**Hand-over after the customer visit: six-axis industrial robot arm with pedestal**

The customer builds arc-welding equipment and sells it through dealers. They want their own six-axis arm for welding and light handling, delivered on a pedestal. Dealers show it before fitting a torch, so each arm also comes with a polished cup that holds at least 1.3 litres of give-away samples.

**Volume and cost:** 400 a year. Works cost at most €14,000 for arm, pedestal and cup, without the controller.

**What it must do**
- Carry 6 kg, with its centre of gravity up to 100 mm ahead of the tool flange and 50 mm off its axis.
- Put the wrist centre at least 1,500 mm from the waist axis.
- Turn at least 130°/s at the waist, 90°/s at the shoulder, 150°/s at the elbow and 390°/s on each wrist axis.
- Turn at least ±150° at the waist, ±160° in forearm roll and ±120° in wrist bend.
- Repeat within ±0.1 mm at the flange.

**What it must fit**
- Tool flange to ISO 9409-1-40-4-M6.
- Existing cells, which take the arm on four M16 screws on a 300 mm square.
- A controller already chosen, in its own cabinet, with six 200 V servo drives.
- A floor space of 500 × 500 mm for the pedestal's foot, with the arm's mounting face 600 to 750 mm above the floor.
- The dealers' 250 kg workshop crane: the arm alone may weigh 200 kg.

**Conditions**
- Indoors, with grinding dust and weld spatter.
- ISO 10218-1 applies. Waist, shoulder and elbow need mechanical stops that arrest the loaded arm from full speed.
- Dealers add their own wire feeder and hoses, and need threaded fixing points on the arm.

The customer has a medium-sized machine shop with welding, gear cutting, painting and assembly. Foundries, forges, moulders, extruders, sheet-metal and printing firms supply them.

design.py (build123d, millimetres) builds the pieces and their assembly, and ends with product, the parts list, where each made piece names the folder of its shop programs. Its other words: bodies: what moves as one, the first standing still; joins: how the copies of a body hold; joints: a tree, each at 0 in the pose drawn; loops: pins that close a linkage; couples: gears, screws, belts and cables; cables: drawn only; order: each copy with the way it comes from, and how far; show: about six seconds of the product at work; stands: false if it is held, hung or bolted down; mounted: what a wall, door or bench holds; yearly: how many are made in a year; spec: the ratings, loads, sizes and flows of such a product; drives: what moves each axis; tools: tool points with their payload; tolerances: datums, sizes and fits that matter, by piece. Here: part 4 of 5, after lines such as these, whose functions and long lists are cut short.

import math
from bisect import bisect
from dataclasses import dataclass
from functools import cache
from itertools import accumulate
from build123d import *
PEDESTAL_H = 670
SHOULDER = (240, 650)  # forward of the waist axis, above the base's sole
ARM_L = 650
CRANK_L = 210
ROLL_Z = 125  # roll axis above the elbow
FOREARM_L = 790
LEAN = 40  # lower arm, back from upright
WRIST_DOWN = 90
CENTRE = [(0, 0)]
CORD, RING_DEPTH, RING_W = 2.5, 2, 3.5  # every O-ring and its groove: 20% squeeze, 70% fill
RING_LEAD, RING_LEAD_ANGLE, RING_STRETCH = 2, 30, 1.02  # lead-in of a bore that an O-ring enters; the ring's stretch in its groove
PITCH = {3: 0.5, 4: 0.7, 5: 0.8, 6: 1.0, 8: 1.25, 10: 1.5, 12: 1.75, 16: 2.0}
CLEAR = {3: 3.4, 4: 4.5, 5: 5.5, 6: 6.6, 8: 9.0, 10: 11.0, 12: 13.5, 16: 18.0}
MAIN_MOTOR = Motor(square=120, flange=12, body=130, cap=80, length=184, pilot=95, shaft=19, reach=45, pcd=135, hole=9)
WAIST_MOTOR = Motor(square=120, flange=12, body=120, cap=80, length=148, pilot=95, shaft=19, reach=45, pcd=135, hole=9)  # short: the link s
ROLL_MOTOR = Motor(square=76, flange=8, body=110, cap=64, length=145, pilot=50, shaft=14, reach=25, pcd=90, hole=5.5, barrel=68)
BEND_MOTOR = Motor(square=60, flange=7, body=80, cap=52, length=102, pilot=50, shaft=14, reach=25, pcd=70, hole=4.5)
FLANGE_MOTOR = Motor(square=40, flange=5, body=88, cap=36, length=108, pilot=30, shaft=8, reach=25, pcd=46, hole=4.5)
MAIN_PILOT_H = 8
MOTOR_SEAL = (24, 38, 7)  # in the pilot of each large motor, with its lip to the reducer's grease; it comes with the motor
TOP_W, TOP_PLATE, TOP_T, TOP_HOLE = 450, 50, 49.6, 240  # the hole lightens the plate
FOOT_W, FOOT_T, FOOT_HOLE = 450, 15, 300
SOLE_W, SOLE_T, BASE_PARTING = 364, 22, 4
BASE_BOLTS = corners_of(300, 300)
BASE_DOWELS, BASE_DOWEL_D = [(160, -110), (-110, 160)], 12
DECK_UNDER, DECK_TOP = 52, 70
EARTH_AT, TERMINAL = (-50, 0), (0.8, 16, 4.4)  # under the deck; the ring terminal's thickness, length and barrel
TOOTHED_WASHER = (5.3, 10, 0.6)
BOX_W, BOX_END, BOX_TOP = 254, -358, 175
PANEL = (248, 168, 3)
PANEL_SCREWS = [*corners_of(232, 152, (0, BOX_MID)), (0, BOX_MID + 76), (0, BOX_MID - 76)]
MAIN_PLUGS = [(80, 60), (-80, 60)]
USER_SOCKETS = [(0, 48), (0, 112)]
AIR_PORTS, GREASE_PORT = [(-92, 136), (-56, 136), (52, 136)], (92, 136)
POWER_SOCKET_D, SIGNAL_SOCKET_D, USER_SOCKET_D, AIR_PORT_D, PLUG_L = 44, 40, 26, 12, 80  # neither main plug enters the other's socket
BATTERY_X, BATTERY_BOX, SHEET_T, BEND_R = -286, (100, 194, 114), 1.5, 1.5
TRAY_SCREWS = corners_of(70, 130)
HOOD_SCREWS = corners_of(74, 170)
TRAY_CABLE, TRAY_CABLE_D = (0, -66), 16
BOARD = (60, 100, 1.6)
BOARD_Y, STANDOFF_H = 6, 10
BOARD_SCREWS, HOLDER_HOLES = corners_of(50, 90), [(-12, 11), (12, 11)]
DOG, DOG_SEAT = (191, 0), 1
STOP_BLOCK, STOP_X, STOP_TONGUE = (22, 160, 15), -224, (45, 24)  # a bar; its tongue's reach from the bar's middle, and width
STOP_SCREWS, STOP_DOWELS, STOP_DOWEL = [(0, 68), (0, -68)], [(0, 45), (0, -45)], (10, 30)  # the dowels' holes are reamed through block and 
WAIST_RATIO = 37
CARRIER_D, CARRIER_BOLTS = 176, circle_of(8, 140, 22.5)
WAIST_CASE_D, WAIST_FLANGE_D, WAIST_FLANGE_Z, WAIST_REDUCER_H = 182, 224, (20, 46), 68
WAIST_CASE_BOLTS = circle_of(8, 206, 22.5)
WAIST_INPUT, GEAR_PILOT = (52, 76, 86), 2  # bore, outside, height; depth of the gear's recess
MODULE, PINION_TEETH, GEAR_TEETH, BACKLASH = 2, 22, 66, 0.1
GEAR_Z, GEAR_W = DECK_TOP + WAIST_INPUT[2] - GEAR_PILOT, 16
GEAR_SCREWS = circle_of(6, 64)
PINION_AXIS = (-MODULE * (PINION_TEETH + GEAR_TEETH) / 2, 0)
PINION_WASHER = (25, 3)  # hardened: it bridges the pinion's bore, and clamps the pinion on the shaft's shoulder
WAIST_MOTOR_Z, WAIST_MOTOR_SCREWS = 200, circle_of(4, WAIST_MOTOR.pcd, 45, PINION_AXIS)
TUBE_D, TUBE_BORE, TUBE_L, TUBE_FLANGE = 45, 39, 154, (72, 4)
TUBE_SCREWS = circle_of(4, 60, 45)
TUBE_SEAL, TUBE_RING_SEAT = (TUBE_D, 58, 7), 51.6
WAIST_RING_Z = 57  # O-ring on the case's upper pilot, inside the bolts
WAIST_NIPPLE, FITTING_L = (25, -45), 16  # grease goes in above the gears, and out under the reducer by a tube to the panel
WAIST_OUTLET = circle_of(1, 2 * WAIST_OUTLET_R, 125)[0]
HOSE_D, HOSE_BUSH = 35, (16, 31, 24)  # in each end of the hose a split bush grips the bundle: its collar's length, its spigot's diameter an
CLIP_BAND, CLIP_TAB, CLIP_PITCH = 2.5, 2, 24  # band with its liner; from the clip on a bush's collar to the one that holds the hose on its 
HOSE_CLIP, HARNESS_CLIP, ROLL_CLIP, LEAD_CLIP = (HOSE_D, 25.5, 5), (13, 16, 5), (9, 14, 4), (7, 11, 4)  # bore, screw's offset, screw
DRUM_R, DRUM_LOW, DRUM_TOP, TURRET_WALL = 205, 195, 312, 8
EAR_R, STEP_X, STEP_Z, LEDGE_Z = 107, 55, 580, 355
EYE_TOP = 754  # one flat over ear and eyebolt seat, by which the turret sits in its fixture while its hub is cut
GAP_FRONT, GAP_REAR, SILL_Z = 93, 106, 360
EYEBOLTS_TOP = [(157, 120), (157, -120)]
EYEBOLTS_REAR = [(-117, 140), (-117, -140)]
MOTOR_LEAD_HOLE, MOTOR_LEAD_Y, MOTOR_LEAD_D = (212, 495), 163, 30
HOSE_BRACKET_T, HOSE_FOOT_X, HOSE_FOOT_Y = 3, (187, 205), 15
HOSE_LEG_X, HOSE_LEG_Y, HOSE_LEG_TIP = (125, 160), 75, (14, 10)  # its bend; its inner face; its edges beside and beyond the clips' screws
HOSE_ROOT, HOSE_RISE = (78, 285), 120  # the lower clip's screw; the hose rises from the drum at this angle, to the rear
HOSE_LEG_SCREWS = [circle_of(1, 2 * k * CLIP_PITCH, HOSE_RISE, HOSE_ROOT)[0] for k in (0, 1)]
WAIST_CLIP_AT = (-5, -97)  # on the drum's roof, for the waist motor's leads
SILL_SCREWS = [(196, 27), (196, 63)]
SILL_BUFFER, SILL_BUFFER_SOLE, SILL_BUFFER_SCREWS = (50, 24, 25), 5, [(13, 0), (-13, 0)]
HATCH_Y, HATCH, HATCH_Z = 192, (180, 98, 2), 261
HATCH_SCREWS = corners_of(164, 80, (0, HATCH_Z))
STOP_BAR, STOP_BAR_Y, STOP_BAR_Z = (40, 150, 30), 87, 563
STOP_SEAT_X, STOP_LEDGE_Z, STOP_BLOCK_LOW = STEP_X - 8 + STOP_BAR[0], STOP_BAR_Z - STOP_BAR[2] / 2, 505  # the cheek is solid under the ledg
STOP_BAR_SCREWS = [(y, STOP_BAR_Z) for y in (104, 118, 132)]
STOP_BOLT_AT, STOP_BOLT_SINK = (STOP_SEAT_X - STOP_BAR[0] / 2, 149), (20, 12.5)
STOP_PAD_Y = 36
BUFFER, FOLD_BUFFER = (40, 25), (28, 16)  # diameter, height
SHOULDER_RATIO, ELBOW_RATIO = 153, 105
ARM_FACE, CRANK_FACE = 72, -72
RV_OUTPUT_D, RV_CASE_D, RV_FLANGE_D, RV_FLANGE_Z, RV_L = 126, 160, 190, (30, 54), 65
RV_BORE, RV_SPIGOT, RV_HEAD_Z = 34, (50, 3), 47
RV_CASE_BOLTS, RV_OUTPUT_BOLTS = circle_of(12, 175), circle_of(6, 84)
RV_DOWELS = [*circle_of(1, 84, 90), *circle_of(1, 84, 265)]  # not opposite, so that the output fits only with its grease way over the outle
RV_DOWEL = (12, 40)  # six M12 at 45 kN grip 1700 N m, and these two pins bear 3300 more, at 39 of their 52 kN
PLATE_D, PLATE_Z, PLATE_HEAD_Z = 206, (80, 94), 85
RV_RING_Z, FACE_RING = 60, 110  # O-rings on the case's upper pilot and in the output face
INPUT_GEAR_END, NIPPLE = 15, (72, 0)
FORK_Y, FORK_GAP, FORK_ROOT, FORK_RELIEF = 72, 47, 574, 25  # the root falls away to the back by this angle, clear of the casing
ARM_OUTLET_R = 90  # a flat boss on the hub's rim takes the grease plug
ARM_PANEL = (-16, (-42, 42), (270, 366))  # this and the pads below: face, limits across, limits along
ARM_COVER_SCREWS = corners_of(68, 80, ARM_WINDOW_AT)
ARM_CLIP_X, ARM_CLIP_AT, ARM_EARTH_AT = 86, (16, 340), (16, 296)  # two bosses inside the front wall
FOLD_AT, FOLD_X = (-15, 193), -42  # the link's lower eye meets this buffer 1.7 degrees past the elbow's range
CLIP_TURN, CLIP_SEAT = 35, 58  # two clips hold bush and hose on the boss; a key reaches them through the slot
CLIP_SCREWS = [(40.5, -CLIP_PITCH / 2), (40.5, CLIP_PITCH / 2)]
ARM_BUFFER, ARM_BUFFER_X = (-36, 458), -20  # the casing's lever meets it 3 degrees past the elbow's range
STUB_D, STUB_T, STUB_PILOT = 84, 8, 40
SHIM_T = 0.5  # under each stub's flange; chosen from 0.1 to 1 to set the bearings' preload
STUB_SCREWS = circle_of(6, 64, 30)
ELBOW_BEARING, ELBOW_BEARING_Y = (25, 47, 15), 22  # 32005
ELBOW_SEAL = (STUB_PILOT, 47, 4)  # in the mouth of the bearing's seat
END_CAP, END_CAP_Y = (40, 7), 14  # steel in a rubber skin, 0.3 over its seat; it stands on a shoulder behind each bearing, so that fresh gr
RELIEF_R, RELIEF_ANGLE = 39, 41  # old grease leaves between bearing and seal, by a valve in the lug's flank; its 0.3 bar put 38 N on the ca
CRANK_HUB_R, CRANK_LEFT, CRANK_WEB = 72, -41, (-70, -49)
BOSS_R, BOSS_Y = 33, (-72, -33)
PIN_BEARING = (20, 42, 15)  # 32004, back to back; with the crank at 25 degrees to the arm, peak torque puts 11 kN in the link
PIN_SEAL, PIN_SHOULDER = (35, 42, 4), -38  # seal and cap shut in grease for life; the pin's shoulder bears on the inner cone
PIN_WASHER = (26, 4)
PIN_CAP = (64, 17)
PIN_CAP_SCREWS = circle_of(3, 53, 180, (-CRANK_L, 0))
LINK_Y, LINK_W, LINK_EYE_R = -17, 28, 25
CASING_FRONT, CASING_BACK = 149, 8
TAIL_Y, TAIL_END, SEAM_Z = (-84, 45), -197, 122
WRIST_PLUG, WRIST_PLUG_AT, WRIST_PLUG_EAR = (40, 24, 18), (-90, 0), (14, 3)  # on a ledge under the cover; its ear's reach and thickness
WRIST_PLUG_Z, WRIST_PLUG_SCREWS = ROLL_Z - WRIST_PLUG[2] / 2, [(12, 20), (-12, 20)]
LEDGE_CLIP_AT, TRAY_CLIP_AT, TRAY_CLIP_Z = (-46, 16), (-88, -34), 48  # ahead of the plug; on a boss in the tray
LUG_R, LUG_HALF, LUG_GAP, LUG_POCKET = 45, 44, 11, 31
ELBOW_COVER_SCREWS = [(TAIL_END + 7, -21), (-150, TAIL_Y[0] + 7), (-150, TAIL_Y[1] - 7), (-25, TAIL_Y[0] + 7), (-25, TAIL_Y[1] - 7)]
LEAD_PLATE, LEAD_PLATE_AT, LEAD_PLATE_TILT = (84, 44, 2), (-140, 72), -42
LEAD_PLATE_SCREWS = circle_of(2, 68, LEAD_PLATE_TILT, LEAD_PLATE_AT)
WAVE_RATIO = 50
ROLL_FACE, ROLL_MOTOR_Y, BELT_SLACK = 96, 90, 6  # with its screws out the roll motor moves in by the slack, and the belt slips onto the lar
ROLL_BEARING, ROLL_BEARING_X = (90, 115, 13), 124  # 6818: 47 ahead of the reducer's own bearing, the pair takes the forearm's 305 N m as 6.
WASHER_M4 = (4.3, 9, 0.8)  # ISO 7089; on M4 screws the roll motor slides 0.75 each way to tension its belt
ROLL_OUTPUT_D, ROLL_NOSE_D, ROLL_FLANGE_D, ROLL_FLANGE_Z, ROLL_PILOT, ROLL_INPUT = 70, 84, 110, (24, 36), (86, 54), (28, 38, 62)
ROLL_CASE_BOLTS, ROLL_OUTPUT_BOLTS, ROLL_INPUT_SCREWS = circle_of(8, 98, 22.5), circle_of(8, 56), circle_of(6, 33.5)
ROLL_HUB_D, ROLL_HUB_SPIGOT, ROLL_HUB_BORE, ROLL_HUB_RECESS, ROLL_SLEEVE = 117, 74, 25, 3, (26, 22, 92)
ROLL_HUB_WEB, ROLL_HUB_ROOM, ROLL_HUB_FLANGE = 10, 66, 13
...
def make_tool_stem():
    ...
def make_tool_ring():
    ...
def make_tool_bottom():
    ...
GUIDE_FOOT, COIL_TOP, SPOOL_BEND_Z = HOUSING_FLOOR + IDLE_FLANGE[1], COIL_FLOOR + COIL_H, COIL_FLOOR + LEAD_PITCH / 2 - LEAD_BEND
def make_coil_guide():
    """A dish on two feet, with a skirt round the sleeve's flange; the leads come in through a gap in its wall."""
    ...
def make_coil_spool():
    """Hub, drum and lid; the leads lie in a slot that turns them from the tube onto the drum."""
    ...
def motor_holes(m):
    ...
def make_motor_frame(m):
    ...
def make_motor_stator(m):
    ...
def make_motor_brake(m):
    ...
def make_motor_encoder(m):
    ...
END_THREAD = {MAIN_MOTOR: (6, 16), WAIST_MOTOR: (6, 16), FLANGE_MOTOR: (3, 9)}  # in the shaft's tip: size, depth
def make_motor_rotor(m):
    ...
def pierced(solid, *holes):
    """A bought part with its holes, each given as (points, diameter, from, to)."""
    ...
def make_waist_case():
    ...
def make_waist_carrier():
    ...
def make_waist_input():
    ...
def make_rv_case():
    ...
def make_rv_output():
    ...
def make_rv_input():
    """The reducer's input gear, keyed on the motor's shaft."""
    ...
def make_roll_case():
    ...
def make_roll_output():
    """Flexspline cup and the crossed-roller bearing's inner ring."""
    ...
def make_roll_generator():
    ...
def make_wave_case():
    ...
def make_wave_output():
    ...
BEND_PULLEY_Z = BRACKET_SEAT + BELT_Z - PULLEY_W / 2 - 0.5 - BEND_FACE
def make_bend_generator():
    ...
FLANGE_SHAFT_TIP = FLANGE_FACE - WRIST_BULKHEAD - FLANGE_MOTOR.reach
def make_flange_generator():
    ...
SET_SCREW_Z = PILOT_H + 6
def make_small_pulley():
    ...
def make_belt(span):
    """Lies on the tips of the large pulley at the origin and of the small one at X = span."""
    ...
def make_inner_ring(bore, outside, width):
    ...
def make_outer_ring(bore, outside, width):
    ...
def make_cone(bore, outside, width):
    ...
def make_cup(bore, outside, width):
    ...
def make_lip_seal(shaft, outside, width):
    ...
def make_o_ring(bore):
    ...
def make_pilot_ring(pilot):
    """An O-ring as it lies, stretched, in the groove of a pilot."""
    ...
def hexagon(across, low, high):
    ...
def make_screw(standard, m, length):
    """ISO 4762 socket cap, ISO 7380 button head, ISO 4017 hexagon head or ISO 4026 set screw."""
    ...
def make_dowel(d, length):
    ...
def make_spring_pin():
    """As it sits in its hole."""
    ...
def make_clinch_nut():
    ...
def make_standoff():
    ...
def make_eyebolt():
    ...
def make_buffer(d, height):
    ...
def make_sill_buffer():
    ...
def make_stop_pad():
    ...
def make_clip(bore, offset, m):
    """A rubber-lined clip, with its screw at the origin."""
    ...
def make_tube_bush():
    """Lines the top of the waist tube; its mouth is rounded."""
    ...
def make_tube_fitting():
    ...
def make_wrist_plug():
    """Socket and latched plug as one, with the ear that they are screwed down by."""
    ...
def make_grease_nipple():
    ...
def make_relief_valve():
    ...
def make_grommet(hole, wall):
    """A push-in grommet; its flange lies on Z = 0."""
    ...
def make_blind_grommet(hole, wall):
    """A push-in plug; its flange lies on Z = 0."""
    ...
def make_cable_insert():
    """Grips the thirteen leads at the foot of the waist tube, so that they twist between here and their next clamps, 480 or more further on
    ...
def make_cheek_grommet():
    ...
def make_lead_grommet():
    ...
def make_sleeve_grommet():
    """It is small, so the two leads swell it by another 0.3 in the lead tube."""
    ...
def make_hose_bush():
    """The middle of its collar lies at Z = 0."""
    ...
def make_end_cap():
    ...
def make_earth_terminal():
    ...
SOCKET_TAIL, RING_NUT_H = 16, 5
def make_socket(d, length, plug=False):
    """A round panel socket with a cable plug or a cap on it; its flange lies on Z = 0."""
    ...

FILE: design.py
def make_ring_nut(d):
    return pierced(hexagon(d + 4, 0, RING_NUT_H), (CENTRE, d, -1, RING_NUT_H + 1))


# ================================================================ where everything stands
ROBOT = Pos(0, 0, PEDESTAL_H) * Rot(0, 0, -90)
SHOULDER_AT = ROBOT * Pos(SHOULDER[0], 0, SHOULDER[1])
ARM_AT = SHOULDER_AT * Rot(0, -LEAN, 0)
ELBOW_AT = ARM_AT * Pos(0, 0, ARM_L) * Rot(0, LEAN, 0)
LINK_AT = SHOULDER_AT * Pos(-CRANK_L, LINK_Y, 0) * Rot(0, -LEAN, 0)
FOREARM_AT = ELBOW_AT * Pos(0, 0, ROLL_Z)
WRIST_AT = FOREARM_AT * Pos(FOREARM_L, 0, 0) * Rot(0, WRIST_DOWN, 0)
OVER = Rot(180, 0, 0)

PANEL_OUT = BOX_END - PANEL[2]
TRAY_AT = ROBOT * Pos(BATTERY_X, 0, BOX_TOP)
BOARD_AT = TRAY_AT * Pos(0, BOARD_Y, STANDOFF_H)
EARTH_ON = ROBOT * on("-Z", DECK_UNDER, EARTH_AT)
STOP_AT = ROBOT * Pos(STOP_X, 0, BOX_TOP)
STOP_PADS = [STOP_AT * on(side, way * STOP_TONGUE[1] / 2, (-STOP_X - DOG[0], STOP_BLOCK[2] / 2)) for side, way in (("+Y", 1), ("-Y", -1))]
WAIST_AT = ROBOT * Pos(0, 0, DECK_TOP)
PINION_AT = ROBOT * Pos(*PINION_AXIS, GEAR_Z) * Rot(0, 0, 180 / PINION_TEETH)
EARS = [SHOULDER_AT * on("+Y", ARM_FACE), SHOULDER_AT * on("-Y", CRANK_FACE)]
ARM_OUTPUT_AT = ARM_AT * on("+Y", ARM_FACE)
WAIST_MOTOR_ON = ROBOT * Pos(*PINION_AXIS, WAIST_MOTOR_Z)
MAIN_MOTORS = [EARS[0] * Pos(0, 0, PLATE_TOP) * Rot(0, 0, 180), EARS[1] * Pos(0, 0, PLATE_TOP)]
MAIN_ROTORS = [ear * Pos(0, 0, PLATE_TOP) for ear in EARS]
OUTLETS = [ARM_AT * ARM_OUTLET_SLANT * on("+X", ARM_OUTLET_R - 1, ARM_OUTLET[0].points[0]), SHOULDER_AT * CRANK_OUTLET_SLANT * on("+X", CRANK_HUB_R, CRANK_OUTLET[0].points[0])]
SILL_BUFFER_ON = ROBOT * RIDGE_FRONT * on("+X", 0)
HOSE_CLIPS = [*(ARM_AT * CLIP_SLANT * on("+X", CLIP_SEAT, p) for p in CLIP_SCREWS), *(ROBOT * on("-Y", HOSE_LEG_Y, p) * Rot(0, 0, HOSE_RISE - 90) for p in HOSE_LEG_SCREWS)]
HOSE_BUSHES = [HOSE_CLIPS[k] * on(side, 0, (-HOSE_CLIP[1], CLIP_BAND + HOSE_D / 2)) for k, side in ((1, "-Y"), (2, "+Y"))]
HARNESS_CLIPS = [ROBOT * Pos(*WAIST_CLIP_AT, DRUM_TOP + 1) * Rot(0, 0, -90), ARM_AT * on("-X", ARM_CLIP_X, ARM_CLIP_AT), ELBOW_AT * Pos(*TRAY_CLIP_AT, TRAY_CLIP_Z) * Rot(0, 0, -90)]
ROLL_CLIPS = [ELBOW_AT * Pos(*LEDGE_CLIP_AT, WRIST_PLUG_Z) * Rot(0, 0, 90), FOREARM_AT * on("-Y", WRIST_GAP + 1, ROLL_CLIP_AT) * Rot(0, 0, -90)]
ARM_EARTH_ON = ARM_AT * on("-X", ARM_CLIP_X, ARM_EARTH_AT) * Rot(0, 0, -90)
RELIEF_VALVES = [ELBOW_AT * RELIEF_SLANT * on("+X", RELIEF_R, p) for p in RELIEFS]
STUBS = [ARM_AT * on("+Y", FORK_Y, (0, ARM_L)), ARM_AT * on("-Y", -FORK_Y, (0, ARM_L))]
PINS = [frame * on("+Y", 0, (-CRANK_L, 0)) for frame in (SHOULDER_AT, ELBOW_AT)]
PIN_CAPS = [frame * on("-Y", BOSS_Y[0], (-CRANK_L, 0)) for frame in (SHOULDER_AT, ELBOW_AT)]
PIN_BEARINGS = [pin * on(side, y) for pin in PINS for side, y in (("-Z", BOSS_Y[0] + PIN_BEARING[2]), ("+Z", PIN_SHOULDER - PIN_BEARING[2]))]
PIN_WASHERS = [*PIN_CAPS, *(pin * Pos(0, 0, PIN_EYE[1]) for pin in PINS)]
LEAD_PLATE_ON = ELBOW_AT * on("+Y", TAIL_Y[1], LEAD_PLATE_AT) * Rot(0, 0, -LEAD_PLATE_TILT)
WRIST_PLUG_ON = ELBOW_AT * Pos(*WRIST_PLUG_AT, WRIST_PLUG_Z)
ROLL_AT = ELBOW_AT * on("-X", ROLL_FACE, ROLL_AXIS)
HUB_AT = ELBOW_AT * on("+X", ROLL_FACE, ROLL_AXIS)
ROLL_PULLEY_AT = ELBOW_AT * on("+X", CASING_BACK + BELT_Z - 6.5, ROLL_AXIS)
ROLL_MOTOR_ON = ELBOW_AT * on("-X", CASING_BACK, ROLL_MOTOR_AT) * Rot(0, 0, 180)
BEND_AT = FOREARM_AT * on("+Y", BEND_FACE, WRIST_CENTRE[0])
BEND_PULLEY_AT = BEND_AT * Pos(0, 0, BEND_PULLEY_Z + 0.5)
BEND_MOTOR_ON = FOREARM_AT * on("-Y", BRACKET_SEAT, (BEND_MOTOR_X, 0))
IDLE_AT = FOREARM_AT * on("-Y", -HOUSING_FLOOR, WRIST_CENTRE[0])
LEAD_CLIP_ON = FOREARM_AT * on("-Y", -HOUSING_FLOOR - 2, LEAD_CLIP_AT) * Rot(0, 0, -90)
GUIDE_AT = FOREARM_AT * on("-Y", 0, WRIST_CENTRE[0])
SPOOL_AT = WRIST_AT * on("-Y", 0) * Rot(0, 0, -90)
SPOOL_SCREW_ON = SPOOL_AT * on("-X", -SPOOL_HUB / 2, (0, SPOOL_SCREW_Z))
COVERS = [FOREARM_AT * on("+Y", HOUSING_Y, (HOUSING_BACK, 0)), FOREARM_AT * on("-Y", -HOUSING_Y, (HOUSING_BACK, 0))]
CAP_AT = WRIST_AT * on("-X", WRIST_BACK) * Rot(0, 0, 90)
FLANGE_AT = WRIST_AT * on("-X", FLANGE_FACE) * Rot(0, 0, 90)
FLANGE_MOTOR_ON = WRIST_AT * on("-X", WRIST_BULKHEAD) * Rot(0, 0, 90)
NOSE_AT = WRIST_AT * on("+X", FLANGE_FACE - WAVE_FLANGE_Z[0])
TOOL_FLANGE_AT = WRIST_AT * on("+X", FLANGE_FACE)
TOOL_AT = WRIST_AT * on("+X", FLANGE_X)


def spots(frames, level, points=CENTRE, side="+Z"):
    """Places on one face of one frame, or of several."""
    return [frame * on(side, level, p) for frame in (frames if isinstance(frames, list) else [frames]) for p in points]


def cap(m, length, body, places):
    return "ISO4762", m, length, body, places


def button(m, length, body, places):
    return "ISO7380", m, length, body, places


# Cap screws are of class 12.9. Every screw goes in with medium thread locker, and faces next to grease that have no ring get liquid gasket.
# The joints of covers and plates are closed with silicone sealant, all but the battery hood's.
SCREWS = {
    "Base bolt": ("ISO4017", 16, 50, "base", spots(ROBOT, SOLE_T + 3, BASE_BOLTS)),
    "Carrier bolt": cap(10, 35, "base", spots(ROBOT, DECK_UNDER, CARRIER_BOLTS, "-Z")),
    "Tube screw": cap(4, 10, "base", spots(ROBOT, DECK_UNDER - TUBE_FLANGE[1], TUBE_SCREWS, "-Z")),
    "Earth screw": cap(5, 8, "base", spots(EARTH_ON, TERMINAL[0] + TOOTHED_WASHER[2])),
    "Panel screw": button(5, 10, "base", spots(ROBOT, PANEL_OUT, PANEL_SCREWS, "-X")),
    "Stop block screw": cap(10, 30, "base", spots(STOP_AT, STOP_BLOCK[2], STOP_SCREWS)),
    "Tray screw": cap(5, 8, "base", spots(TRAY_AT, SHEET_T, TRAY_SCREWS)),
    "Board screw": cap(3, 6, "base", spots(BOARD_AT, BOARD[2], BOARD_SCREWS)),
    "Hood screw": button(4, 6, "base", spots(TRAY_AT, BATTERY_BOX[2], HOOD_SCREWS)),
    "Waist case bolt": cap(8, 40, "turret", spots(WAIST_AT, WAIST_FLANGE_Z[0], WAIST_CASE_BOLTS, "-Z")),
    "Stop dog": cap(16, 30, "turret", spots(ROBOT, DRUM_LOW + DOG_SEAT, [DOG], "-Z")),
    "Gear screw": cap(5, 20, "waist gear", spots(ROBOT, GEAR_Z + GEAR_W - 5.5, GEAR_SCREWS)),
    "Pinion screw": cap(6, 16, "waist rotor", spots(PINION_AT, -PINION_WASHER[1], side="-Z")),
    "Waist motor screw": cap(8, 25, "turret", spots(WAIST_MOTOR_ON, WAIST_MOTOR.flange, motor_holes(WAIST_MOTOR))),
    "Ear bolt": cap(8, 70, "turret", spots(EARS, PLATE_HEAD_Z, RV_CASE_BOLTS)),
    "Ear motor screw": cap(8, 25, "turret", spots(MAIN_MOTORS, MAIN_MOTOR.flange, motor_holes(MAIN_MOTOR))),
    "Arm bolt": cap(12, 70, "lower arm", spots(ARM_OUTPUT_AT, RV_HEAD_Z, RV_OUTPUT_BOLTS)),
    "Crank bolt": cap(12, 65, "crank", spots(EARS[1], RV_HEAD_Z, RV_OUTPUT_BOLTS)),
    "Shoulder gear screw": cap(6, 45, "shoulder rotor", spots(EARS[0], INPUT_GEAR_END, side="-Z")),
    "Elbow gear screw": cap(6, 45, "elbow rotor", spots(EARS[1], INPUT_GEAR_END, side="-Z")),
    "Hatch screw": button(5, 8, "turret", spots(ROBOT, HATCH_Y + HATCH[2], HATCH_SCREWS, "+Y") + spots(ROBOT, -HATCH_Y - HATCH[2], HATCH_SCREWS, "-Y")),
    "Stop bar screw": cap(6, 55, "turret", spots(ROBOT, STOP_SEAT_X - STOP_BAR[0], STOP_BAR_SCREWS, "-X")),
    "Stop bar bolt": cap(12, 45, "turret", spots(ROBOT, STOP_LEDGE_Z + STOP_BAR[2] - STOP_BOLT_SINK[1], [STOP_BOLT_AT])),
    "Sill screw": cap(5, 12, "turret", spots(ROBOT, SILL_Z + HOSE_BRACKET_T, SILL_SCREWS)),
    "Sill buffer screw": cap(6, 16, "turret", spots(SILL_BUFFER_ON, SILL_BUFFER_SOLE, SILL_BUFFER_SCREWS)),
    "Bracket clip screw": cap(HOSE_CLIP[2], 8, "turret", spots(HOSE_CLIPS[2:], CLIP_TAB)),
    "Waist clip screw": cap(HARNESS_CLIP[2], 10, "turret", spots(HARNESS_CLIPS[0], CLIP_TAB)),
    "Hose clip screw": cap(HOSE_CLIP[2], 10, "lower arm", spots(HOSE_CLIPS[:2], CLIP_TAB)),
    "Arm clip screw": cap(HARNESS_CLIP[2], 10, "lower arm", spots(HARNESS_CLIPS[1], CLIP_TAB)),
    "Arm earth screw": cap(5, 10, "lower arm", spots(ARM_EARTH_ON, TERMINAL[0] + TOOTHED_WASHER[2])),
    "Arm cover screw": button(4, 10, "lower arm", spots(ARM_AT, ARM_PANEL[0], ARM_COVER_SCREWS, "-X")),
    "Stub screw": cap(6, 16, "lower arm", spots(STUBS, STUB_T - 3, STUB_SCREWS)),
    "Pin screw": cap(8, 16, "link", spots(PIN_WASHERS[:2], PIN_WASHER[1])),
    "Eye screw": button(8, 16, "link", spots(PIN_WASHERS[2:], PIN_WASHER[1])),
    "Crank cap screw": cap(4, 20, "crank", spots(SHOULDER_AT, BOSS_Y[0] - PIN_CAP[1] + 5, PIN_CAP_SCREWS, "-Y")),
    "Lever cap screw": cap(4, 20, "elbow", spots(ELBOW_AT, BOSS_Y[0] - PIN_CAP[1] + 5, PIN_CAP_SCREWS, "-Y")),
    "Elbow cover screw": cap(5, 12, "elbow", spots(ELBOW_AT, SEAM_Z + ELBOW_COVER_SEAT, ELBOW_COVER_SCREWS)),
    "Lead plate screw": cap(4, 10, "elbow", spots(ELBOW_AT, TAIL_Y[1] + LEAD_PLATE[2], LEAD_PLATE_SCREWS, "+Y")),
    "Wrist plug screw": cap(4, 12, "elbow", spots(WRIST_PLUG_ON, WRIST_PLUG_EAR[1], WRIST_PLUG_SCREWS)),
    "Tray clip screw": cap(HARNESS_CLIP[2], 10, "elbow", spots(HARNESS_CLIPS[2], CLIP_TAB)),
    "Ledge clip screw": cap(ROLL_CLIP[2], 10, "elbow", spots(ROLL_CLIPS[0], CLIP_TAB)),
    "Roll case bolt": cap(5, 20, "elbow", spots(ROLL_AT, ROLL_FLANGE_Z[0], ROLL_CASE_BOLTS, "-Z")),
    "Roll motor screw": cap(4, 16, "elbow", spots(ROLL_MOTOR_ON, ROLL_MOTOR.flange + WASHER_M4[2], motor_holes(ROLL_MOTOR))),
    "Roll motor set screw": ("ISO4026", 4, 6, "roll rotor", spots(ROLL_MOTOR_ON, 12, [(0, -SET_SCREW_Z)], "+X")),
    "Roll pulley screw": cap(3, 20, "roll input", spots(ROLL_PULLEY_AT, 0, ROLL_INPUT_SCREWS, "-Z")),
    "Hub bolt": cap(5, 20, "forearm", spots(HUB_AT, ROLL_HUB_WEB, ROLL_OUTPUT_BOLTS)),
    "Neck bolt": cap(5, 25, "forearm", spots(FOREARM_AT, NECK_FLANGE[1], NECK_BOLTS, "+X")),
    "Bend case bolt": cap(4, 16, "forearm", spots(BEND_AT, WAVE_FLANGE_Z[1], WAVE_CASE_BOLTS)),
    "Bend motor screw": cap(4, 12, "forearm", spots(BEND_MOTOR_ON, BEND_MOTOR.flange, motor_holes(BEND_MOTOR))),
    "Bend motor set screw": ("ISO4026", 4, 6, "bend rotor", spots(BEND_MOTOR_ON, 12, [(0, -SET_SCREW_Z)], "+X")),
    "Bend pulley set screw": ("ISO4026", 4, 8, "bend input", spots(BEND_PULLEY_AT, BEND_KEY[1] - 0.3 + 8, [(0, PULLEY_W / 2)], "+X")),
    "Bracket screw": cap(4, 12, "forearm", spots(BEND_MOTOR_ON, -BRACKET[2], BRACKET_SCREWS, "-Z")),
    "Sleeve screw": cap(4, 12, "forearm", spots(IDLE_AT, IDLE_FLANGE[1], IDLE_SCREWS)),
    "Lead clip screw": cap(LEAD_CLIP[2], 10, "forearm", spots([LEAD_CLIP_ON, ROLL_CLIPS[1]], CLIP_TAB)),
    "Guide screw": cap(3, 6, "forearm", spots(GUIDE_AT, GUIDE_FOOT + GUIDE_SEAT, GUIDE_SCREWS)),
    "Spool set screw": ("ISO4026", 3, 8, "wrist", [SPOOL_SCREW_ON]),
    "Forearm cover screw": cap(4, 20, "forearm", spots(COVERS, COVER_SEAT, COVER_SCREWS)),
    "Wrist bolt": cap(4, 16, "wrist", spots(WRIST_AT, WRIST_BOSS, WAVE_OUTPUT_BOLTS, "-Y")),
    "Flange motor screw": cap(4, 12, "wrist", spots(FLANGE_MOTOR_ON, FLANGE_MOTOR.flange, motor_holes(FLANGE_MOTOR))),
    "Generator screw": cap(3, 10, "flange rotor", spots(FLANGE_AT, FLANGE_SHAFT_TIP - 4, side="-Z")),
    "Nose screw": cap(4, 30, "wrist", spots(NOSE_AT, NOSE_SEAT, WAVE_CASE_BOLTS)),
    "Wrist cap screw": cap(4, 20, "wrist", spots(CAP_AT, CAP_SEAT, CAP_SCREWS)),
    "Flange bolt": cap(4, 12, "flange", spots(TOOL_FLANGE_AT, TOOL_FLANGE_T - TOOL_RECESS_DEPTH, WAVE_OUTPUT_BOLTS)),
    "Tool bolt": cap(6, 16, "flange", spots(TOOL_AT, STEM_FOOT[1], TOOL_BOLTS)),
}


def screws(name):
    standard, m, length, _, places = SCREWS[name]
    return [place * make_screw(standard, m, length) for place in places]


def copies(piece, places):
    return [place * piece for place in places]


if __name__ == "__main__":
    assembly = Compound(children=[
        ROBOT * Pos(0, 0, FOOT_T - PEDESTAL_H) * make_pedestal_column(),  # Pedestal column-1
        ROBOT * Pos(0, 0, -PEDESTAL_H) * make_pedestal_foot(),  # Pedestal foot-1
        ROBOT * Pos(0, 0, -TOP_T) * make_pedestal_top(),  # Pedestal top-1
        *copies(make_dowel(BASE_DOWEL_D, 30), spots(ROBOT, -18, BASE_DOWELS)),  # Base dowel
        ROBOT * make_base(),  # Base-1
        *copies(sleeve(17, 30, 0, 3), spots(ROBOT, SOLE_T, BASE_BOLTS)),  # Base washer
        ROBOT * on("+X", PANEL_OUT) * make_connector_plate(),  # Connector plate-1
        ROBOT * on("-X", PANEL_OUT, MAIN_PLUGS[0]) * make_socket(POWER_SOCKET_D, PLUG_L, plug=True),  # Power connector-1
        ROBOT * on("+X", BOX_END, MAIN_PLUGS[0]) * make_ring_nut(POWER_SOCKET_D),  # Power connector nut-1
        ROBOT * on("-X", PANEL_OUT, MAIN_PLUGS[1]) * make_socket(SIGNAL_SOCKET_D, PLUG_L, plug=True),  # Signal connector-1
        ROBOT * on("+X", BOX_END, MAIN_PLUGS[1]) * make_ring_nut(SIGNAL_SOCKET_D),  # Signal connector nut-1
        *copies(make_socket(USER_SOCKET_D, 20), spots(ROBOT, PANEL_OUT, USER_SOCKETS, "-X")),  # User socket
        *copies(make_ring_nut(USER_SOCKET_D), spots(ROBOT, BOX_END, USER_SOCKETS, "+X")),  # User socket nut
        *copies(make_socket(AIR_PORT_D, 14), spots(ROBOT, PANEL_OUT, AIR_PORTS, "-X")),  # Blanking plug
        *copies(make_ring_nut(AIR_PORT_D), spots(ROBOT, BOX_END, AIR_PORTS, "+X")),  # Blanking plug nut
        ROBOT * on("-X", PANEL_OUT, GREASE_PORT) * make_socket(AIR_PORT_D, 14),  # Grease outlet-1
        ROBOT * on("+X", BOX_END, GREASE_PORT) * make_ring_nut(AIR_PORT_D),  # Grease outlet nut-1
        ROBOT * on("-Z", DECK_UNDER, WAIST_OUTLET) * make_tube_fitting(),  # Grease fitting-1
        *copies(make_earth_terminal(), [EARTH_ON, ARM_EARTH_ON]),  # Earth terminal
        *copies(sleeve(*TOOTHED_WASHER[:2], 0, TOOTHED_WASHER[2]), spots([EARTH_ON, ARM_EARTH_ON], TERMINAL[0])),  # Earth washer
        STOP_AT * make_stop_block(),  # Stop block-1
        *copies(make_dowel(*STOP_DOWEL), spots(STOP_AT, -STOP_DOWEL[1] / 2, STOP_DOWELS)),  # Stop dowel
        *copies(make_stop_pad(), STOP_PADS),  # Stop pad
        TRAY_AT * make_battery_tray(),  # Battery tray-1

        *copies(make_standoff(), spots(BOARD_AT, -STANDOFF_H, BOARD_SCREWS)),  # Standoff
        *copies(make_clinch_nut(), spots(TRAY_AT, TRAY_H - SHEET_T, HOOD_SCREWS, "-Z")),  # Clinch nut
        TRAY_AT * Pos(*TRAY_CABLE, SHEET_T) * make_grommet(TRAY_CABLE_D, SHEET_T),  # Battery grommet-1
        BOARD_AT * make_battery_board(),  # Battery board-1
        TRAY_AT * Pos(0, 0, BATTERY_BOX[2]) * OVER * make_battery_hood(),  # Battery hood-1

        WAIST_AT * make_waist_carrier(),  # Waist reducer carrier-1
        WAIST_AT * make_waist_case(),  # Waist reducer case-1
        WAIST_AT * make_waist_input(),  # Waist reducer input-1
        WAIST_AT * Pos(0, 0, WAIST_RING_Z) * make_pilot_ring(WAIST_CASE_D),  # Waist O-ring-1
        ROBOT * Pos(0, 0, GEAR_Z) * make_centre_gear(),  # Centre gear-1
        PINION_AT * make_waist_pinion(),  # Waist pinion-1
        PINION_AT * OVER * sleeve(CLEAR[6], PINION_WASHER[0], 0, PINION_WASHER[1]),  # Pinion washer-1
        ROBOT * Pos(0, 0, DECK_UNDER) * make_waist_tube(),  # Waist tube-1
        ROBOT * Pos(0, 0, DECK_UNDER + RING_DEPTH / 2) * make_o_ring(TUBE_D),  # Tube O-ring-1
        ROBOT * on("-Z", DECK_UNDER - TUBE_FLANGE[1]) * make_cable_insert(),  # Cable insert-1
        ROBOT * Pos(0, 0, DECK_UNDER + TUBE_L) * make_tube_bush(),  # Tube bush-1
        ROBOT * Pos(0, 0, WAIST_MOTOR_Z - TUBE_SEAL[2] - 1) * make_lip_seal(*TUBE_SEAL),  # Tube seal-1
        ROBOT * make_turret(),  # Turret-1
        *copies(make_turret_hatch(), [ROBOT * on("-Y", y) for y in (HATCH_Y + HATCH[2], -HATCH_Y)]),  # Turret hatch
        *copies(make_blind_grommet(HATCH_OUTLET_D, HATCH[2]), spots(ROBOT, HATCH_Y + HATCH[2], HATCH_OUTLET, "+Y") + spots(ROBOT, -HATCH_Y - HATCH[2], HATCH_OUTLET, "-Y")),  # Hatch plug
        *copies(make_cheek_grommet(), spots(ROBOT, MOTOR_LEAD_Y, [MOTOR_LEAD_HOLE], "+Y") + spots(ROBOT, -MOTOR_LEAD_Y, [MOTOR_LEAD_HOLE], "-Y")),  # Cheek grommet
        *copies(make_eyebolt(), spots(ROBOT, EYE_TOP, EYEBOLTS_TOP) + [p * Rot(0, 0, 90) for p in spots(ROBOT, LEDGE_Z, EYEBOLTS_REAR)]),  # Eyebolt
        ROBOT * Pos(STOP_SEAT_X, STOP_BAR_Y, STOP_BAR_Z) * make_stop_bar(),  # Stop bar-1
        ROBOT * make_hose_bracket(),  # Hose bracket-1
        *copies(make_buffer(*BUFFER), [ROBOT * Pos(STOP_SEAT_X - STOP_BAR[0] / 2, STOP_PAD_Y, STOP_BAR_Z + STOP_BAR[2] / 2), ARM_AT * on("-X", ARM_BUFFER_X, ARM_BUFFER)]),  # Buffer
        ARM_AT * on("-X", FOLD_X, FOLD_AT) * make_buffer(*FOLD_BUFFER),  # Fold buffer-1
        SILL_BUFFER_ON * make_sill_buffer(),  # Sill buffer-1
        *copies(make_clip(*HOSE_CLIP), HOSE_CLIPS),  # Hose clip
        *copies(make_hose_bush(), HOSE_BUSHES),  # Hose bush
        *copies(make_clip(*HARNESS_CLIP), HARNESS_CLIPS),  # Harness clip
        *copies(make_clip(*ROLL_CLIP), ROLL_CLIPS),  # Roll clip

        WAIST_MOTOR_ON * make_motor_frame(WAIST_MOTOR),  # Waist motor frame-1
        WAIST_MOTOR_ON * make_motor_stator(WAIST_MOTOR),  # Waist motor stator-1
        WAIST_MOTOR_ON * make_motor_brake(WAIST_MOTOR),  # Waist motor brake-1
        WAIST_MOTOR_ON * make_motor_encoder(WAIST_MOTOR),  # Waist motor encoder-1
        WAIST_MOTOR_ON * Pos(0, 0, -MAIN_PILOT_H) * make_lip_seal(*MOTOR_SEAL),  # Waist motor seal-1
        PINION_AT * Pos(0, 0, WAIST_MOTOR_Z - GEAR_Z) * make_motor_rotor(WAIST_MOTOR),  # Waist motor rotor-1
        *copies(make_motor_frame(MAIN_MOTOR), MAIN_MOTORS),  # Main motor frame
        *copies(make_motor_stator(MAIN_MOTOR), MAIN_MOTORS),  # Main motor stator
        *copies(make_motor_brake(MAIN_MOTOR), MAIN_MOTORS),  # Main motor brake
        *copies(make_motor_encoder(MAIN_MOTOR), MAIN_MOTORS),  # Main motor encoder
        *copies(make_lip_seal(*MOTOR_SEAL), spots(MAIN_MOTORS, -MAIN_PILOT_H)),  # Main motor seal
        *copies(make_motor_rotor(MAIN_MOTOR), MAIN_ROTORS),  # Main motor rotor
        *copies(make_pilot_ring(MAIN_MOTOR.pilot), spots([*MAIN_MOTORS, WAIST_MOTOR_ON], -MAIN_PILOT_H / 2)),  # Motor O-ring
        EARS[0] * make_rv_case(),  # Shoulder reducer case-1
        ARM_OUTPUT_AT * make_rv_output(),  # Shoulder reducer output-1
        EARS[0] * make_rv_input(),  # Shoulder reducer input-1
        EARS[1] * make_rv_case(),  # Elbow reducer case-1
        EARS[1] * make_rv_output(),  # Elbow reducer output-1
        EARS[1] * make_rv_input(),  # Elbow reducer input-1
        *copies(make_o_ring(FACE_RING), spots([*EARS, WAIST_AT], RING_DEPTH / 2)),  # Face O-ring
        *copies(make_motor_plate(), EARS),  # Motor plate
        *copies(make_pilot_ring(RV_CASE_D), spots(EARS, RV_RING_Z)),  # Case O-ring
        *copies(make_grease_nipple(), spots(EARS, PLATE_TOP, [NIPPLE]) + spots(STUBS, STUB_T) + spots(ROBOT, WAIST_MOTOR_Z, [WAIST_NIPPLE])),  # Grease nipple
        *copies(make_screw("ISO4026", 6, 6), OUTLETS),  # Grease plug
        *copies(make_spring_pin(), spots([ARM_OUTPUT_AT, EARS[1]], -RV_DOWEL[1] / 2, RV_DOWELS)),  # Output dowel

        ARM_AT * make_lower_arm(),  # Lower arm-1
        ARM_AT * on("+X", ARM_PANEL[0]) * make_arm_cover(),  # Arm cover-1
        SHOULDER_AT * make_crank(),  # Crank-1
        LINK_AT * make_link(),  # Link-1
        *copies(make_link_pin(), PINS),  # Link pin
        *copies(make_cone(*PIN_BEARING), PIN_BEARINGS),  # Pin bearing cone
        *copies(make_cup(*PIN_BEARING), PIN_BEARINGS),  # Pin bearing cup
        *copies(make_lip_seal(*PIN_SEAL), spots(PINS, BOSS_Y[1] - PIN_SEAL[2])),  # Pin seal
        *copies(make_pin_spacer(), spots(PINS, BOSS_Y[0] + PIN_BEARING[2])),  # Pin spacer
        *copies(make_pin_washer(), PIN_WASHERS),  # Pin washer
        *copies(make_pin_cap(), PIN_CAPS),  # Pin cap
        *copies(make_elbow_stub(), STUBS),  # Elbow stub
        *copies(make_stub_shim(), spots(STUBS, -SHIM_T)),  # Stub shim
        *copies(make_end_cap(), spots(STUBS, END_CAP_Y - FORK_Y)),  # End cap
        *copies(make_cone(*ELBOW_BEARING), spots(STUBS, -STUB_END)),  # Elbow bearing cone
        *copies(make_cup(*ELBOW_BEARING), spots(STUBS, -STUB_END)),  # Elbow bearing cup
        *copies(make_lip_seal(*ELBOW_SEAL), spots(STUBS, LUG_HALF - 1 - ELBOW_SEAL[2] - FORK_Y)),  # Elbow seal
        *copies(make_relief_valve(), RELIEF_VALVES),  # Relief valve

        ELBOW_AT * make_elbow_casing(),  # Elbow casing-1
        ELBOW_AT * Pos(0, 0, SEAM_Z) * make_elbow_cover(),  # Elbow cover-1
        LEAD_PLATE_ON * make_lead_plate(),  # Lead plate-1
        ELBOW_AT * on("+Y", TAIL_Y[1] + LEAD_PLATE[2], LEAD_PLATE_AT) * make_lead_grommet(),  # Lead grommet-1
        WRIST_PLUG_ON * make_wrist_plug(),  # Wrist plug-1
        ROLL_MOTOR_ON * make_motor_frame(ROLL_MOTOR),  # Roll motor frame-1
        ROLL_MOTOR_ON * make_motor_stator(ROLL_MOTOR),  # Roll motor stator-1
        ROLL_MOTOR_ON * make_motor_brake(ROLL_MOTOR),  # Roll motor brake-1
        ROLL_MOTOR_ON * make_motor_encoder(ROLL_MOTOR),  # Roll motor encoder-1
        ROLL_MOTOR_ON * make_motor_rotor(ROLL_MOTOR),  # Roll motor rotor-1
        *copies(sleeve(*WASHER_M4[:2], 0, WASHER_M4[2]), spots(ROLL_MOTOR_ON, ROLL_MOTOR.flange, motor_holes(ROLL_MOTOR))),  # Roll motor washer
        *copies(make_small_pulley(), [ROLL_MOTOR_ON * OVER, BEND_MOTOR_ON * OVER]),  # Motor pulley
        ELBOW_AT * on("+X", CASING_BACK + BELT_Z, ROLL_AXIS) * make_belt(ROLL_MOTOR_Y),  # Roll belt-1
        ROLL_PULLEY_AT * make_roll_pulley(),  # Roll pulley-1
        ROLL_AT * make_roll_case(),  # Roll reducer case-1
        ROLL_AT * make_roll_output(),  # Roll reducer flexspline-1
        ROLL_AT * make_roll_generator(),  # Roll reducer generator-1
        HUB_AT * make_roll_hub(),  # Roll hub-1
        HUB_AT * Pos(0, 0, HUB_JOURNAL[0]) * make_inner_ring(*ROLL_BEARING),  # Roll bearing inner-1
        HUB_AT * Pos(0, 0, HUB_JOURNAL[0]) * make_outer_ring(*ROLL_BEARING),  # Roll bearing outer-1
        HUB_AT * make_roll_sleeve(),  # Roll sleeve-1
        HUB_AT * on("-Z", SLEEVE_END) * make_grommet(ROLL_SLEEVE[1], 2),  # Roll grommet-1

        FOREARM_AT * make_forearm(),  # Forearm-1
        HUB_AT * Pos(*NECK_DOWEL_AT, HUB_T - NECK_DOWEL[1] / 2) * make_dowel(*NECK_DOWEL),  # Neck dowel-1
        *copies(make_forearm_cover(), COVERS),  # Forearm cover
        BEND_MOTOR_ON * OVER * make_motor_bracket(),  # Motor bracket-1
        BEND_MOTOR_ON * make_motor_frame(BEND_MOTOR),  # Bend motor frame-1
        BEND_MOTOR_ON * make_motor_stator(BEND_MOTOR),  # Bend motor stator-1
        BEND_MOTOR_ON * make_motor_brake(BEND_MOTOR),  # Bend motor brake-1
        BEND_MOTOR_ON * make_motor_encoder(BEND_MOTOR),  # Bend motor encoder-1
        BEND_MOTOR_ON * make_motor_rotor(BEND_MOTOR),  # Bend motor rotor-1
        BEND_AT * Pos(0, 0, BRACKET_SEAT + BELT_Z - BEND_FACE) * Rot(0, 0, 180) * make_belt(FOREARM_L - BEND_MOTOR_X),  # Bend belt-1
        BEND_PULLEY_AT * make_bend_pulley(),  # Bend pulley-1
        BEND_AT * make_wave_case(),  # Bend reducer case-1
        BEND_AT * make_wave_output(),  # Bend reducer flexspline-1
        BEND_AT * make_bend_generator(),  # Bend reducer generator-1
        IDLE_AT * make_idle_sleeve(),  # Idle sleeve-1
        IDLE_AT * Pos(-BEND_PIN_R, 0, -BEND_PIN[1] - 0.5) * make_dowel(*BEND_PIN),  # Bend stop pin-1
        LEAD_CLIP_ON * make_clip(*LEAD_CLIP),  # Lead clip-1
        GUIDE_AT * make_coil_guide(),  # Coil guide-1
        IDLE_AT * Pos(0, 0, -IDLE_END) * make_inner_ring(*IDLE_BEARING),  # Idle bearing inner-1
        IDLE_AT * Pos(0, 0, -IDLE_END) * make_outer_ring(*IDLE_BEARING),  # Idle bearing outer-1

        WRIST_AT * make_wrist_body(),  # Wrist body-1
        CAP_AT * make_wrist_cap(),  # Wrist cap-1
        SPOOL_AT * make_lead_tube(),  # Lead tube-1
        SPOOL_AT * Pos(0, 0, LEAD_TUBE_STEP) * make_sleeve_grommet(),  # Sleeve grommet-1
        SPOOL_AT * make_coil_spool(),  # Coil spool-1
        SPOOL_SCREW_ON * sleeve(3, SPOOL_INSERT[0], -SPOOL_INSERT[1], 0),  # Spool insert-1
        FLANGE_MOTOR_ON * make_motor_frame(FLANGE_MOTOR),  # Flange motor frame-1
        FLANGE_MOTOR_ON * make_motor_stator(FLANGE_MOTOR),  # Flange motor stator-1
        FLANGE_MOTOR_ON * make_motor_brake(FLANGE_MOTOR),  # Flange motor brake-1
        FLANGE_MOTOR_ON * make_motor_encoder(FLANGE_MOTOR),  # Flange motor encoder-1
        FLANGE_MOTOR_ON * make_motor_rotor(FLANGE_MOTOR),  # Flange motor rotor-1
        FLANGE_AT * make_wave_case(),  # Flange reducer case-1
        FLANGE_AT * make_wave_output(),  # Flange reducer flexspline-1
        FLANGE_AT * make_flange_generator(),  # Flange reducer generator-1
        NOSE_AT * make_nose_ring(),  # Nose ring-1
        NOSE_AT * Pos(0, 0, NOSE_L - NOSE_SEAL[2]) * make_lip_seal(*NOSE_SEAL),  # Nose seal-1
        TOOL_FLANGE_AT * make_tool_flange(),  # Tool flange-1
        TOOL_AT * Pos(*TOOL_DOWEL, -6) * make_dowel(6, 12),  # Tool dowel-1
        TOOL_AT * make_tool_stem(),  # Tool stem-1
        WRIST_AT * Pos(CUP_X, 0, 0) * make_tool_ring(),  # Tool ring-1
        WRIST_AT * Pos(CUP_X, 0, -CUP_L / 2) * make_tool_bottom(),  # Tool bottom-1

        *screws("Base bolt"),  # Base bolt
        *screws("Carrier bolt"),  # Carrier bolt
        *screws("Tube screw"),  # Tube screw
        *screws("Earth screw"),  # Earth screw
        *screws("Panel screw"),  # Panel screw
        *screws("Stop block screw"),  # Stop block screw
        *screws("Tray screw"),  # Tray screw
        *screws("Board screw"),  # Board screw
        *screws("Hood screw"),  # Hood screw
        *screws("Waist case bolt"),  # Waist case bolt
        *screws("Stop dog"),  # Stop dog
        *screws("Gear screw"),  # Gear screw
        *screws("Pinion screw"),  # Pinion screw
        *screws("Waist motor screw"),  # Waist motor screw
        *screws("Ear bolt"),  # Ear bolt
        *screws("Ear motor screw"),  # Ear motor screw
        *screws("Arm bolt"),  # Arm bolt
        *screws("Crank bolt"),  # Crank bolt
        *screws("Shoulder gear screw"),  # Shoulder gear screw
        *screws("Elbow gear screw"),  # Elbow gear screw
        *screws("Hatch screw"),  # Hatch screw
        *screws("Stop bar screw"),  # Stop bar screw
        *screws("Stop bar bolt"),  # Stop bar bolt
        *screws("Sill screw"),  # Sill screw
        *screws("Sill buffer screw"),  # Sill buffer screw
        *screws("Bracket clip screw"),  # Bracket clip screw
        *screws("Waist clip screw"),  # Waist clip screw
        *screws("Hose clip screw"),  # Hose clip screw
        *screws("Arm clip screw"),  # Arm clip screw
        *screws("Arm earth screw"),  # Arm earth screw
        *screws("Arm cover screw"),  # Arm cover screw
        *screws("Stub screw"),  # Stub screw
        *screws("Pin screw"),  # Pin screw
        *screws("Eye screw"),  # Eye screw
        *screws("Crank cap screw"),  # Crank cap screw
        *screws("Lever cap screw"),  # Lever cap screw
        *screws("Elbow cover screw"),  # Elbow cover screw
        *screws("Lead plate screw"),  # Lead plate screw
        *screws("Wrist plug screw"),  # Wrist plug screw
        *screws("Tray clip screw"),  # Tray clip screw
        *screws("Ledge clip screw"),  # Ledge clip screw
        *screws("Roll case bolt"),  # Roll case bolt
        *screws("Roll motor screw"),  # Roll motor screw
        *screws("Roll motor set screw"),  # Roll motor set screw
        *screws("Roll pulley screw"),  # Roll pulley screw
        *screws("Hub bolt"),  # Hub bolt
        *screws("Neck bolt"),  # Neck bolt
        *screws("Bend case bolt"),  # Bend case bolt
        *screws("Bend motor screw"),  # Bend motor screw
        *screws("Bend motor set screw"),  # Bend motor set screw
        *screws("Bend pulley set screw"),  # Bend pulley set screw
        *screws("Bracket screw"),  # Bracket screw
        *screws("Sleeve screw"),  # Sleeve screw
        *screws("Lead clip screw"),  # Lead clip screw
        *screws("Guide screw"),  # Guide screw
        *screws("Spool set screw"),  # Spool set screw
        *screws("Forearm cover screw"),  # Forearm cover screw
        *screws("Wrist bolt"),  # Wrist bolt
        *screws("Flange motor screw"),  # Flange motor screw
        *screws("Generator screw"),  # Generator screw
        *screws("Nose screw"),  # Nose screw
        *screws("Wrist cap screw"),  # Wrist cap screw
        *screws("Flange bolt"),  # Flange bolt
        *screws("Tool bolt"),  # Tool bolt
    ])


# ================================================================ the product
def point(frame, *p):
    return [round(v, 3) for v in (frame * Pos(*p or (0, 0, 0))).position]


def way(frame, side="+Z", length=1):
    return [round(v * length, 5) for v in (frame * Pos(SIDES[side])).position - frame.position]


def n(name, *numbers):
    return [f"{name}-{k}" for k in numbers or (1,)]


def first(name, count):
    return n(name, *range(1, count + 1))


def one_each(*names):
    return [f"{name}-1" for name in names]


def made(name, material, finish):
    return {name: {"folder": name.lower().replace(" ", "_"), "material": material, "finish": finish}}


def thread(d, start, end, points=CENTRE, male=False, pitch=None):
    return [{"male": male, "d": d, "pitch": pitch or PITCH[d], "from": [*p, start], "to": [*p, end]} for p in points]


def bought(what, grams, finish, threads=None, material=None):
    return {"bought": what, "grams": grams, "finish": finish, **({"threads": threads} if threads else {}), **({"material": material} if material else {})}


MOTOR_PARTS = {"frame": "black paint", "stator": "copper", "brake": "steel", "encoder": "green plastic", "rotor": "steel", "seal": "black rubber"}


def motor(name, m, what, grams):
    tip = thread(END_THREAD[m][0], -m.reach, END_THREAD[m][1] - m.reach) if m in END_THREAD else None
    return {f"{name} motor {part}": bought(what, g, finish, tip if part == "rotor" else None, "rubber FKM" if part == "seal" else None)
            for (part, finish), g in zip(MOTOR_PARTS.items(), grams)}


def whole_motor(name, k=1):
    return [f"{name} motor {part}-{k}" for part in MOTOR_PARTS if f"{name} motor {part}" in PIECES]


def motor_case(name, k=1):
    return [copy for copy in whole_motor(name, k) if "rotor" not in copy]


def reducer(name, what, **parts):
    return {f"{name} reducer {part}": bought(what, grams, "blackened steel" if part == "case" else "steel", threads) for part, (grams, threads) in parts.items()}


def rings(name, what, **parts):
    return {f"{name} bearing {part}": bought(what, grams, "steel") for part, grams in parts.items()}


def panel_part(name, what, d, grams, finish):
    return {name: bought(what, grams, finish, thread(d, 0, -SOCKET_TAIL, male=True, pitch=1)),
            f"{name} nut": bought(f"ring nut M{d}x1", d // 2, "nickel", thread(d, 0, RING_NUT_H, pitch=1))}


WHITE, BLACK, CAST_AL, BAR_AL, STEEL, SHEET = "white paint", "black paint", "aluminium A356", "aluminium 6061-T6", "mild steel S235", "steel DC01"
PAINTED_OVER = ("Ear bolt", "Hatch screw", "Hood screw", "Stub screw", "Eye screw", "Neck bolt", "Crank cap screw", "Lever cap screw", "Elbow cover screw", "Arm cover screw")
PIECES = {
    **made("Pedestal column", STEEL, WHITE), **made("Pedestal foot", STEEL, WHITE), **made("Pedestal top", STEEL, WHITE),
    **made("Base", "cast iron", WHITE), **made("Crank", "ductile iron", WHITE), **made("Link", "ductile iron", WHITE),  # EN-GJL-250; EN-GJS-500-7
    **made("Turret", CAST_AL, WHITE), **made("Lower arm", CAST_AL, WHITE),
    **made("Elbow casing", CAST_AL, WHITE), **made("Elbow cover", CAST_AL, WHITE), **made("Forearm", CAST_AL, WHITE),
    **made("Forearm cover", CAST_AL, WHITE), **made("Wrist body", CAST_AL, WHITE), **made("Wrist cap", CAST_AL, WHITE),
    **made("Connector plate", STEEL, BLACK), **made("Turret hatch", SHEET, WHITE), **made("Lead plate", SHEET, WHITE), **made("Arm cover", SHEET, WHITE),
    **made("Battery tray", SHEET, WHITE), **made("Battery hood", SHEET, WHITE), **made("Hose bracket", SHEET, WHITE),
    **made("Motor bracket", STEEL, "zinc steel"), **made("Battery board", "FR4", "green plastic"),
    **made("Stop block", STEEL, WHITE), **made("Stop bar", "steel C45", WHITE), **made("Stub shim", SHEET, "steel"),
    **made("Centre gear", "case-hardening steel 16MnCr5", "steel"), **made("Waist pinion", "case-hardening steel 16MnCr5", "steel"),
    **made("Waist tube", "steel C45", "steel"), **made("Motor plate", BAR_AL, WHITE), **made("Elbow stub", "steel C45", WHITE),
    **made("Link pin", "alloy steel 42CrMo4", "steel"), **made("Pin washer", "steel C45", "zinc steel"), **made("Pin spacer", "steel C45", "steel"),
    **made("Pin cap", BAR_AL, WHITE),
    **made("Roll hub", BAR_AL, "aluminium"), **made("Roll sleeve", BAR_AL, "aluminium"), **made("Roll pulley", BAR_AL, "aluminium"),
    **made("Bend pulley", BAR_AL, "aluminium"), **made("Idle sleeve", "steel C45", "steel"), **made("Nose ring", BAR_AL, BLACK),
    **made("Lead tube", BAR_AL, "aluminium"), **made("Coil guide", "PA12", "white plastic"), **made("Coil spool", "PA12", "white plastic"),
    **made("Tool flange", "steel C45", "blackened steel"),
    **made("Tool stem", BAR_AL, "polished aluminium"), **made("Tool ring", BAR_AL, "polished aluminium"), **made("Tool bottom", BAR_AL, "polished aluminium"),

    **motor("Main", MAIN_MOTOR, "AC servo motor 200 V 1.5 kW 4.8 N m 3000 rpm with shaft oil seal, 24 V brake, thermal protector and absolute encoder", (2000, 3000, 850, 150, 1300, 8)),
    **motor("Waist", WAIST_MOTOR, "AC servo motor 200 V 1 kW 4.8 N m 2000 rpm, 3000 at most, with shaft oil seal, 24 V brake, thermal protector and absolute encoder", (1700, 2600, 850, 120, 1200, 8)),
    **motor("Roll", ROLL_MOTOR, "AC servo motor 200 V 400 W 1.27 N m 5000 rpm with 24 V brake, thermal protector and absolute encoder", (500, 750, 330, 60, 360)),
    **motor("Bend", BEND_MOTOR, "AC servo motor 200 V 200 W 0.64 N m 5000 rpm with 24 V brake, thermal protector and absolute encoder", (330, 470, 250, 50, 250)),
    **motor("Flange", FLANGE_MOTOR, "AC servo motor 200 V 100 W 0.32 N m 5000 rpm with shaft oil seal, 24 V brake, thermal protector and absolute encoder", (260, 220, 80, 30, 130)),
    **reducer("Waist", f"hollow cycloidal reducer 490 N m, {WAIST_RATIO}:1, with angular-contact main bearings and seal", case=(5000, None),
              carrier=(7400, thread(10, 0, 22, CARRIER_BOLTS)), input=(1300, thread(5, WAIST_INPUT[2], WAIST_INPUT[2] - 14, GEAR_SCREWS))),
    **reducer("Shoulder", f"cycloidal reducer 412 N m, {SHOULDER_RATIO}:1, with angular-contact main bearings and seal", case=(3600, None), output=(5400, None), input=(350, None)),
    **reducer("Elbow", f"cycloidal reducer 412 N m, {ELBOW_RATIO}:1, with angular-contact main bearings and seal", case=(3600, None), output=(5400, None), input=(350, None)),
    **reducer("Roll", f"hollow strain wave reducer size 25, {WAVE_RATIO}:1, with crossed-roller bearing", case=(1100, None),
              flexspline=(520, thread(5, 0, 12, ROLL_OUTPUT_BOLTS)), generator=(330, thread(3, ROLL_INPUT[2], ROLL_INPUT[2] - 8, ROLL_INPUT_SCREWS))),
    **reducer("Bend", f"strain wave reducer size 20, {WAVE_RATIO}:1, with crossed-roller bearing and input shaft", case=(540, None),
              flexspline=(210, thread(4, 0, 10, WAVE_OUTPUT_BOLTS)), generator=(150, None)),
    **reducer("Flange", f"strain wave reducer size 20, {WAVE_RATIO}:1, with crossed-roller bearing", case=(540, None),
              flexspline=(210, thread(4, 0, 10, WAVE_OUTPUT_BOLTS)), generator=(130, None)),
    "Motor pulley": bought(f"timing pulley {SMALL_TEETH}-5M-09, bore 14", 35, "aluminium", [{"male": False, "d": 4, "pitch": PITCH[4], "from": [13, 0, SET_SCREW_Z], "to": [6, 0, SET_SCREW_Z]}]),
    "Roll belt": bought("timing belt HTD 320-5M-09", 12, "black rubber", material="rubber CR"),
    "Bend belt": bought("timing belt HTD 600-5M-09", 22, "black rubber", material="rubber CR"),
    **rings("Idle", "sealed ball bearing 6005-2RS, 25 x 47 x 12", inner=28, outer=52),
    **rings("Roll", "sealed ball bearing 6818-2RS, 90 x 115 x 13", inner=100, outer=180),
    **rings("Elbow", "tapered roller bearing 32005, 25 x 47 x 15", cone=58, cup=54),
    **rings("Pin", "tapered roller bearing 32004, 20 x 42 x 15", cone=48, cup=49),
    "Elbow seal": bought("radial lip seal 40 x 47 x 4", 3, "black rubber", material="rubber NBR"),
    "Pin seal": bought("radial lip seal 35 x 42 x 4", 3, "black rubber", material="rubber NBR"),
    "End cap": bought("sealing cap 40 x 7", 6, "black rubber", material="rubber NBR"),
    "Tube seal": bought("radial lip seal 45 x 58 x 7", 12, "black rubber", material="rubber NBR"),
    "Nose seal": bought("radial lip seal 50 x 62 x 5", 9, "black rubber", material="rubber NBR"),
    **{f"{name} O-ring": {"bought": f"ORING {bore}x{CORD}", "material": "rubber NBR"} for name, bore in (("Face", FACE_RING), ("Tube", TUBE_D))},
    **{f"{name} O-ring": bought(f"O-ring {round((pilot - 2 * RING_DEPTH) / RING_STRETCH)} x {CORD}", grams, "black rubber", material="rubber NBR")
       for name, pilot, grams in (("Motor", MAIN_MOTOR.pilot, 1.8), ("Case", RV_CASE_D, 3), ("Waist", WAIST_CASE_D, 3.4))},

    **{f"{name} grommet": bought(f"push-in grommet {d}", grams, "black rubber", material="rubber EPDM") for name, d, grams in (("Roll", ROLL_SLEEVE[1], 2), ("Battery", TRAY_CABLE_D, 1))},
    **{f"{name} grommet": bought(f"split two-hole strain-relief grommet {d}, pierced to suit", grams, "black rubber", material="rubber EPDM")
       for name, d, grams in (("Cheek", MOTOR_LEAD_D, 8), ("Lead", LEAD_HOLE_D, 3), ("Sleeve", LEAD_TUBE_BORE[0], 1))},
    "Hatch plug": bought(f"push-in blanking grommet {HATCH_OUTLET_D}", 2, "black rubber", material="rubber EPDM"),
    "Hose bush": bought(f"split strain-relief end bush for a {HOSE_D} hose, bore {HARNESS_CLIP[0]}", 32, "black rubber", material="rubber EPDM"),
    "Cable insert": bought(f"split multi-hole cable grommet {TUBE_BORE}, pierced to suit", 16, "black rubber", material="rubber EPDM"),
    "Earth terminal": bought("crimp ring terminal DIN 46234 5-2.5", 1, "tin", material="copper"),
    "Earth washer": bought("toothed lock washer DIN 6798 A 5.3", 0.3, "zinc steel"),
    "Buffer": bought("urethane buffer 40 x 25 with M8 stud", 48, "orange plastic", thread(8, 0, -12, male=True)),
    "Fold buffer": bought("urethane buffer 28 x 16 with M8 stud", 20, "white plastic", thread(8, 0, -12, male=True)),
    "Sill buffer": bought("urethane buffer block 50 x 24 x 25 on a steel sole", 65, WHITE),
    "Stop pad": bought("self-adhesive urethane bumper 20 x 13 x 4", 1, "black rubber", material="TPU"),
    **{f"{name} clip": bought(f"rubber-lined clip DIN 3016 {clip[0]} x 12", grams, "black rubber", material="steel DC01")
       for name, clip, grams in (("Hose", HOSE_CLIP, 16), ("Harness", HARNESS_CLIP, 7), ("Roll", ROLL_CLIP, 5), ("Lead", LEAD_CLIP, 5))},
    "Tube bush": bought(f"snap-in cable bush {TUBE_BORE} with a rounded mouth", 6, "black plastic", material="PA6"),
    "Wrist plug": bought("keyed and latched socket and plug, 24 poles, 250 V 5 A, crimp contacts", 20, "black plastic"),
    "Grease fitting": bought("straight fitting M6 for 6 mm grease tube", 6, "nickel", thread(6, 0, -6, male=True)),
    "Eyebolt": bought("eyebolt DIN 580 M12", 170, WHITE, thread(12, 0, -20, male=True)),
    "Grease nipple": bought("grease nipple DIN 71412 M6", 3, "zinc steel", thread(6, 0, -5, male=True)),
    "Grease plug": bought("hexagon socket grease plug M6", 1, "zinc steel", thread(6, 0, -6, male=True)),
    "Relief valve": bought("grease relief valve M6, opens at 0.3 bar", 2, "zinc steel", thread(6, 0, -5, male=True)),
    **panel_part("Power connector", "keyed circular socket with pins and locked cable plug, 10 poles 35 A and 28 poles 13 A, 250 V, leading earth, crimp contacts", POWER_SOCKET_D, 330, "nickel"),
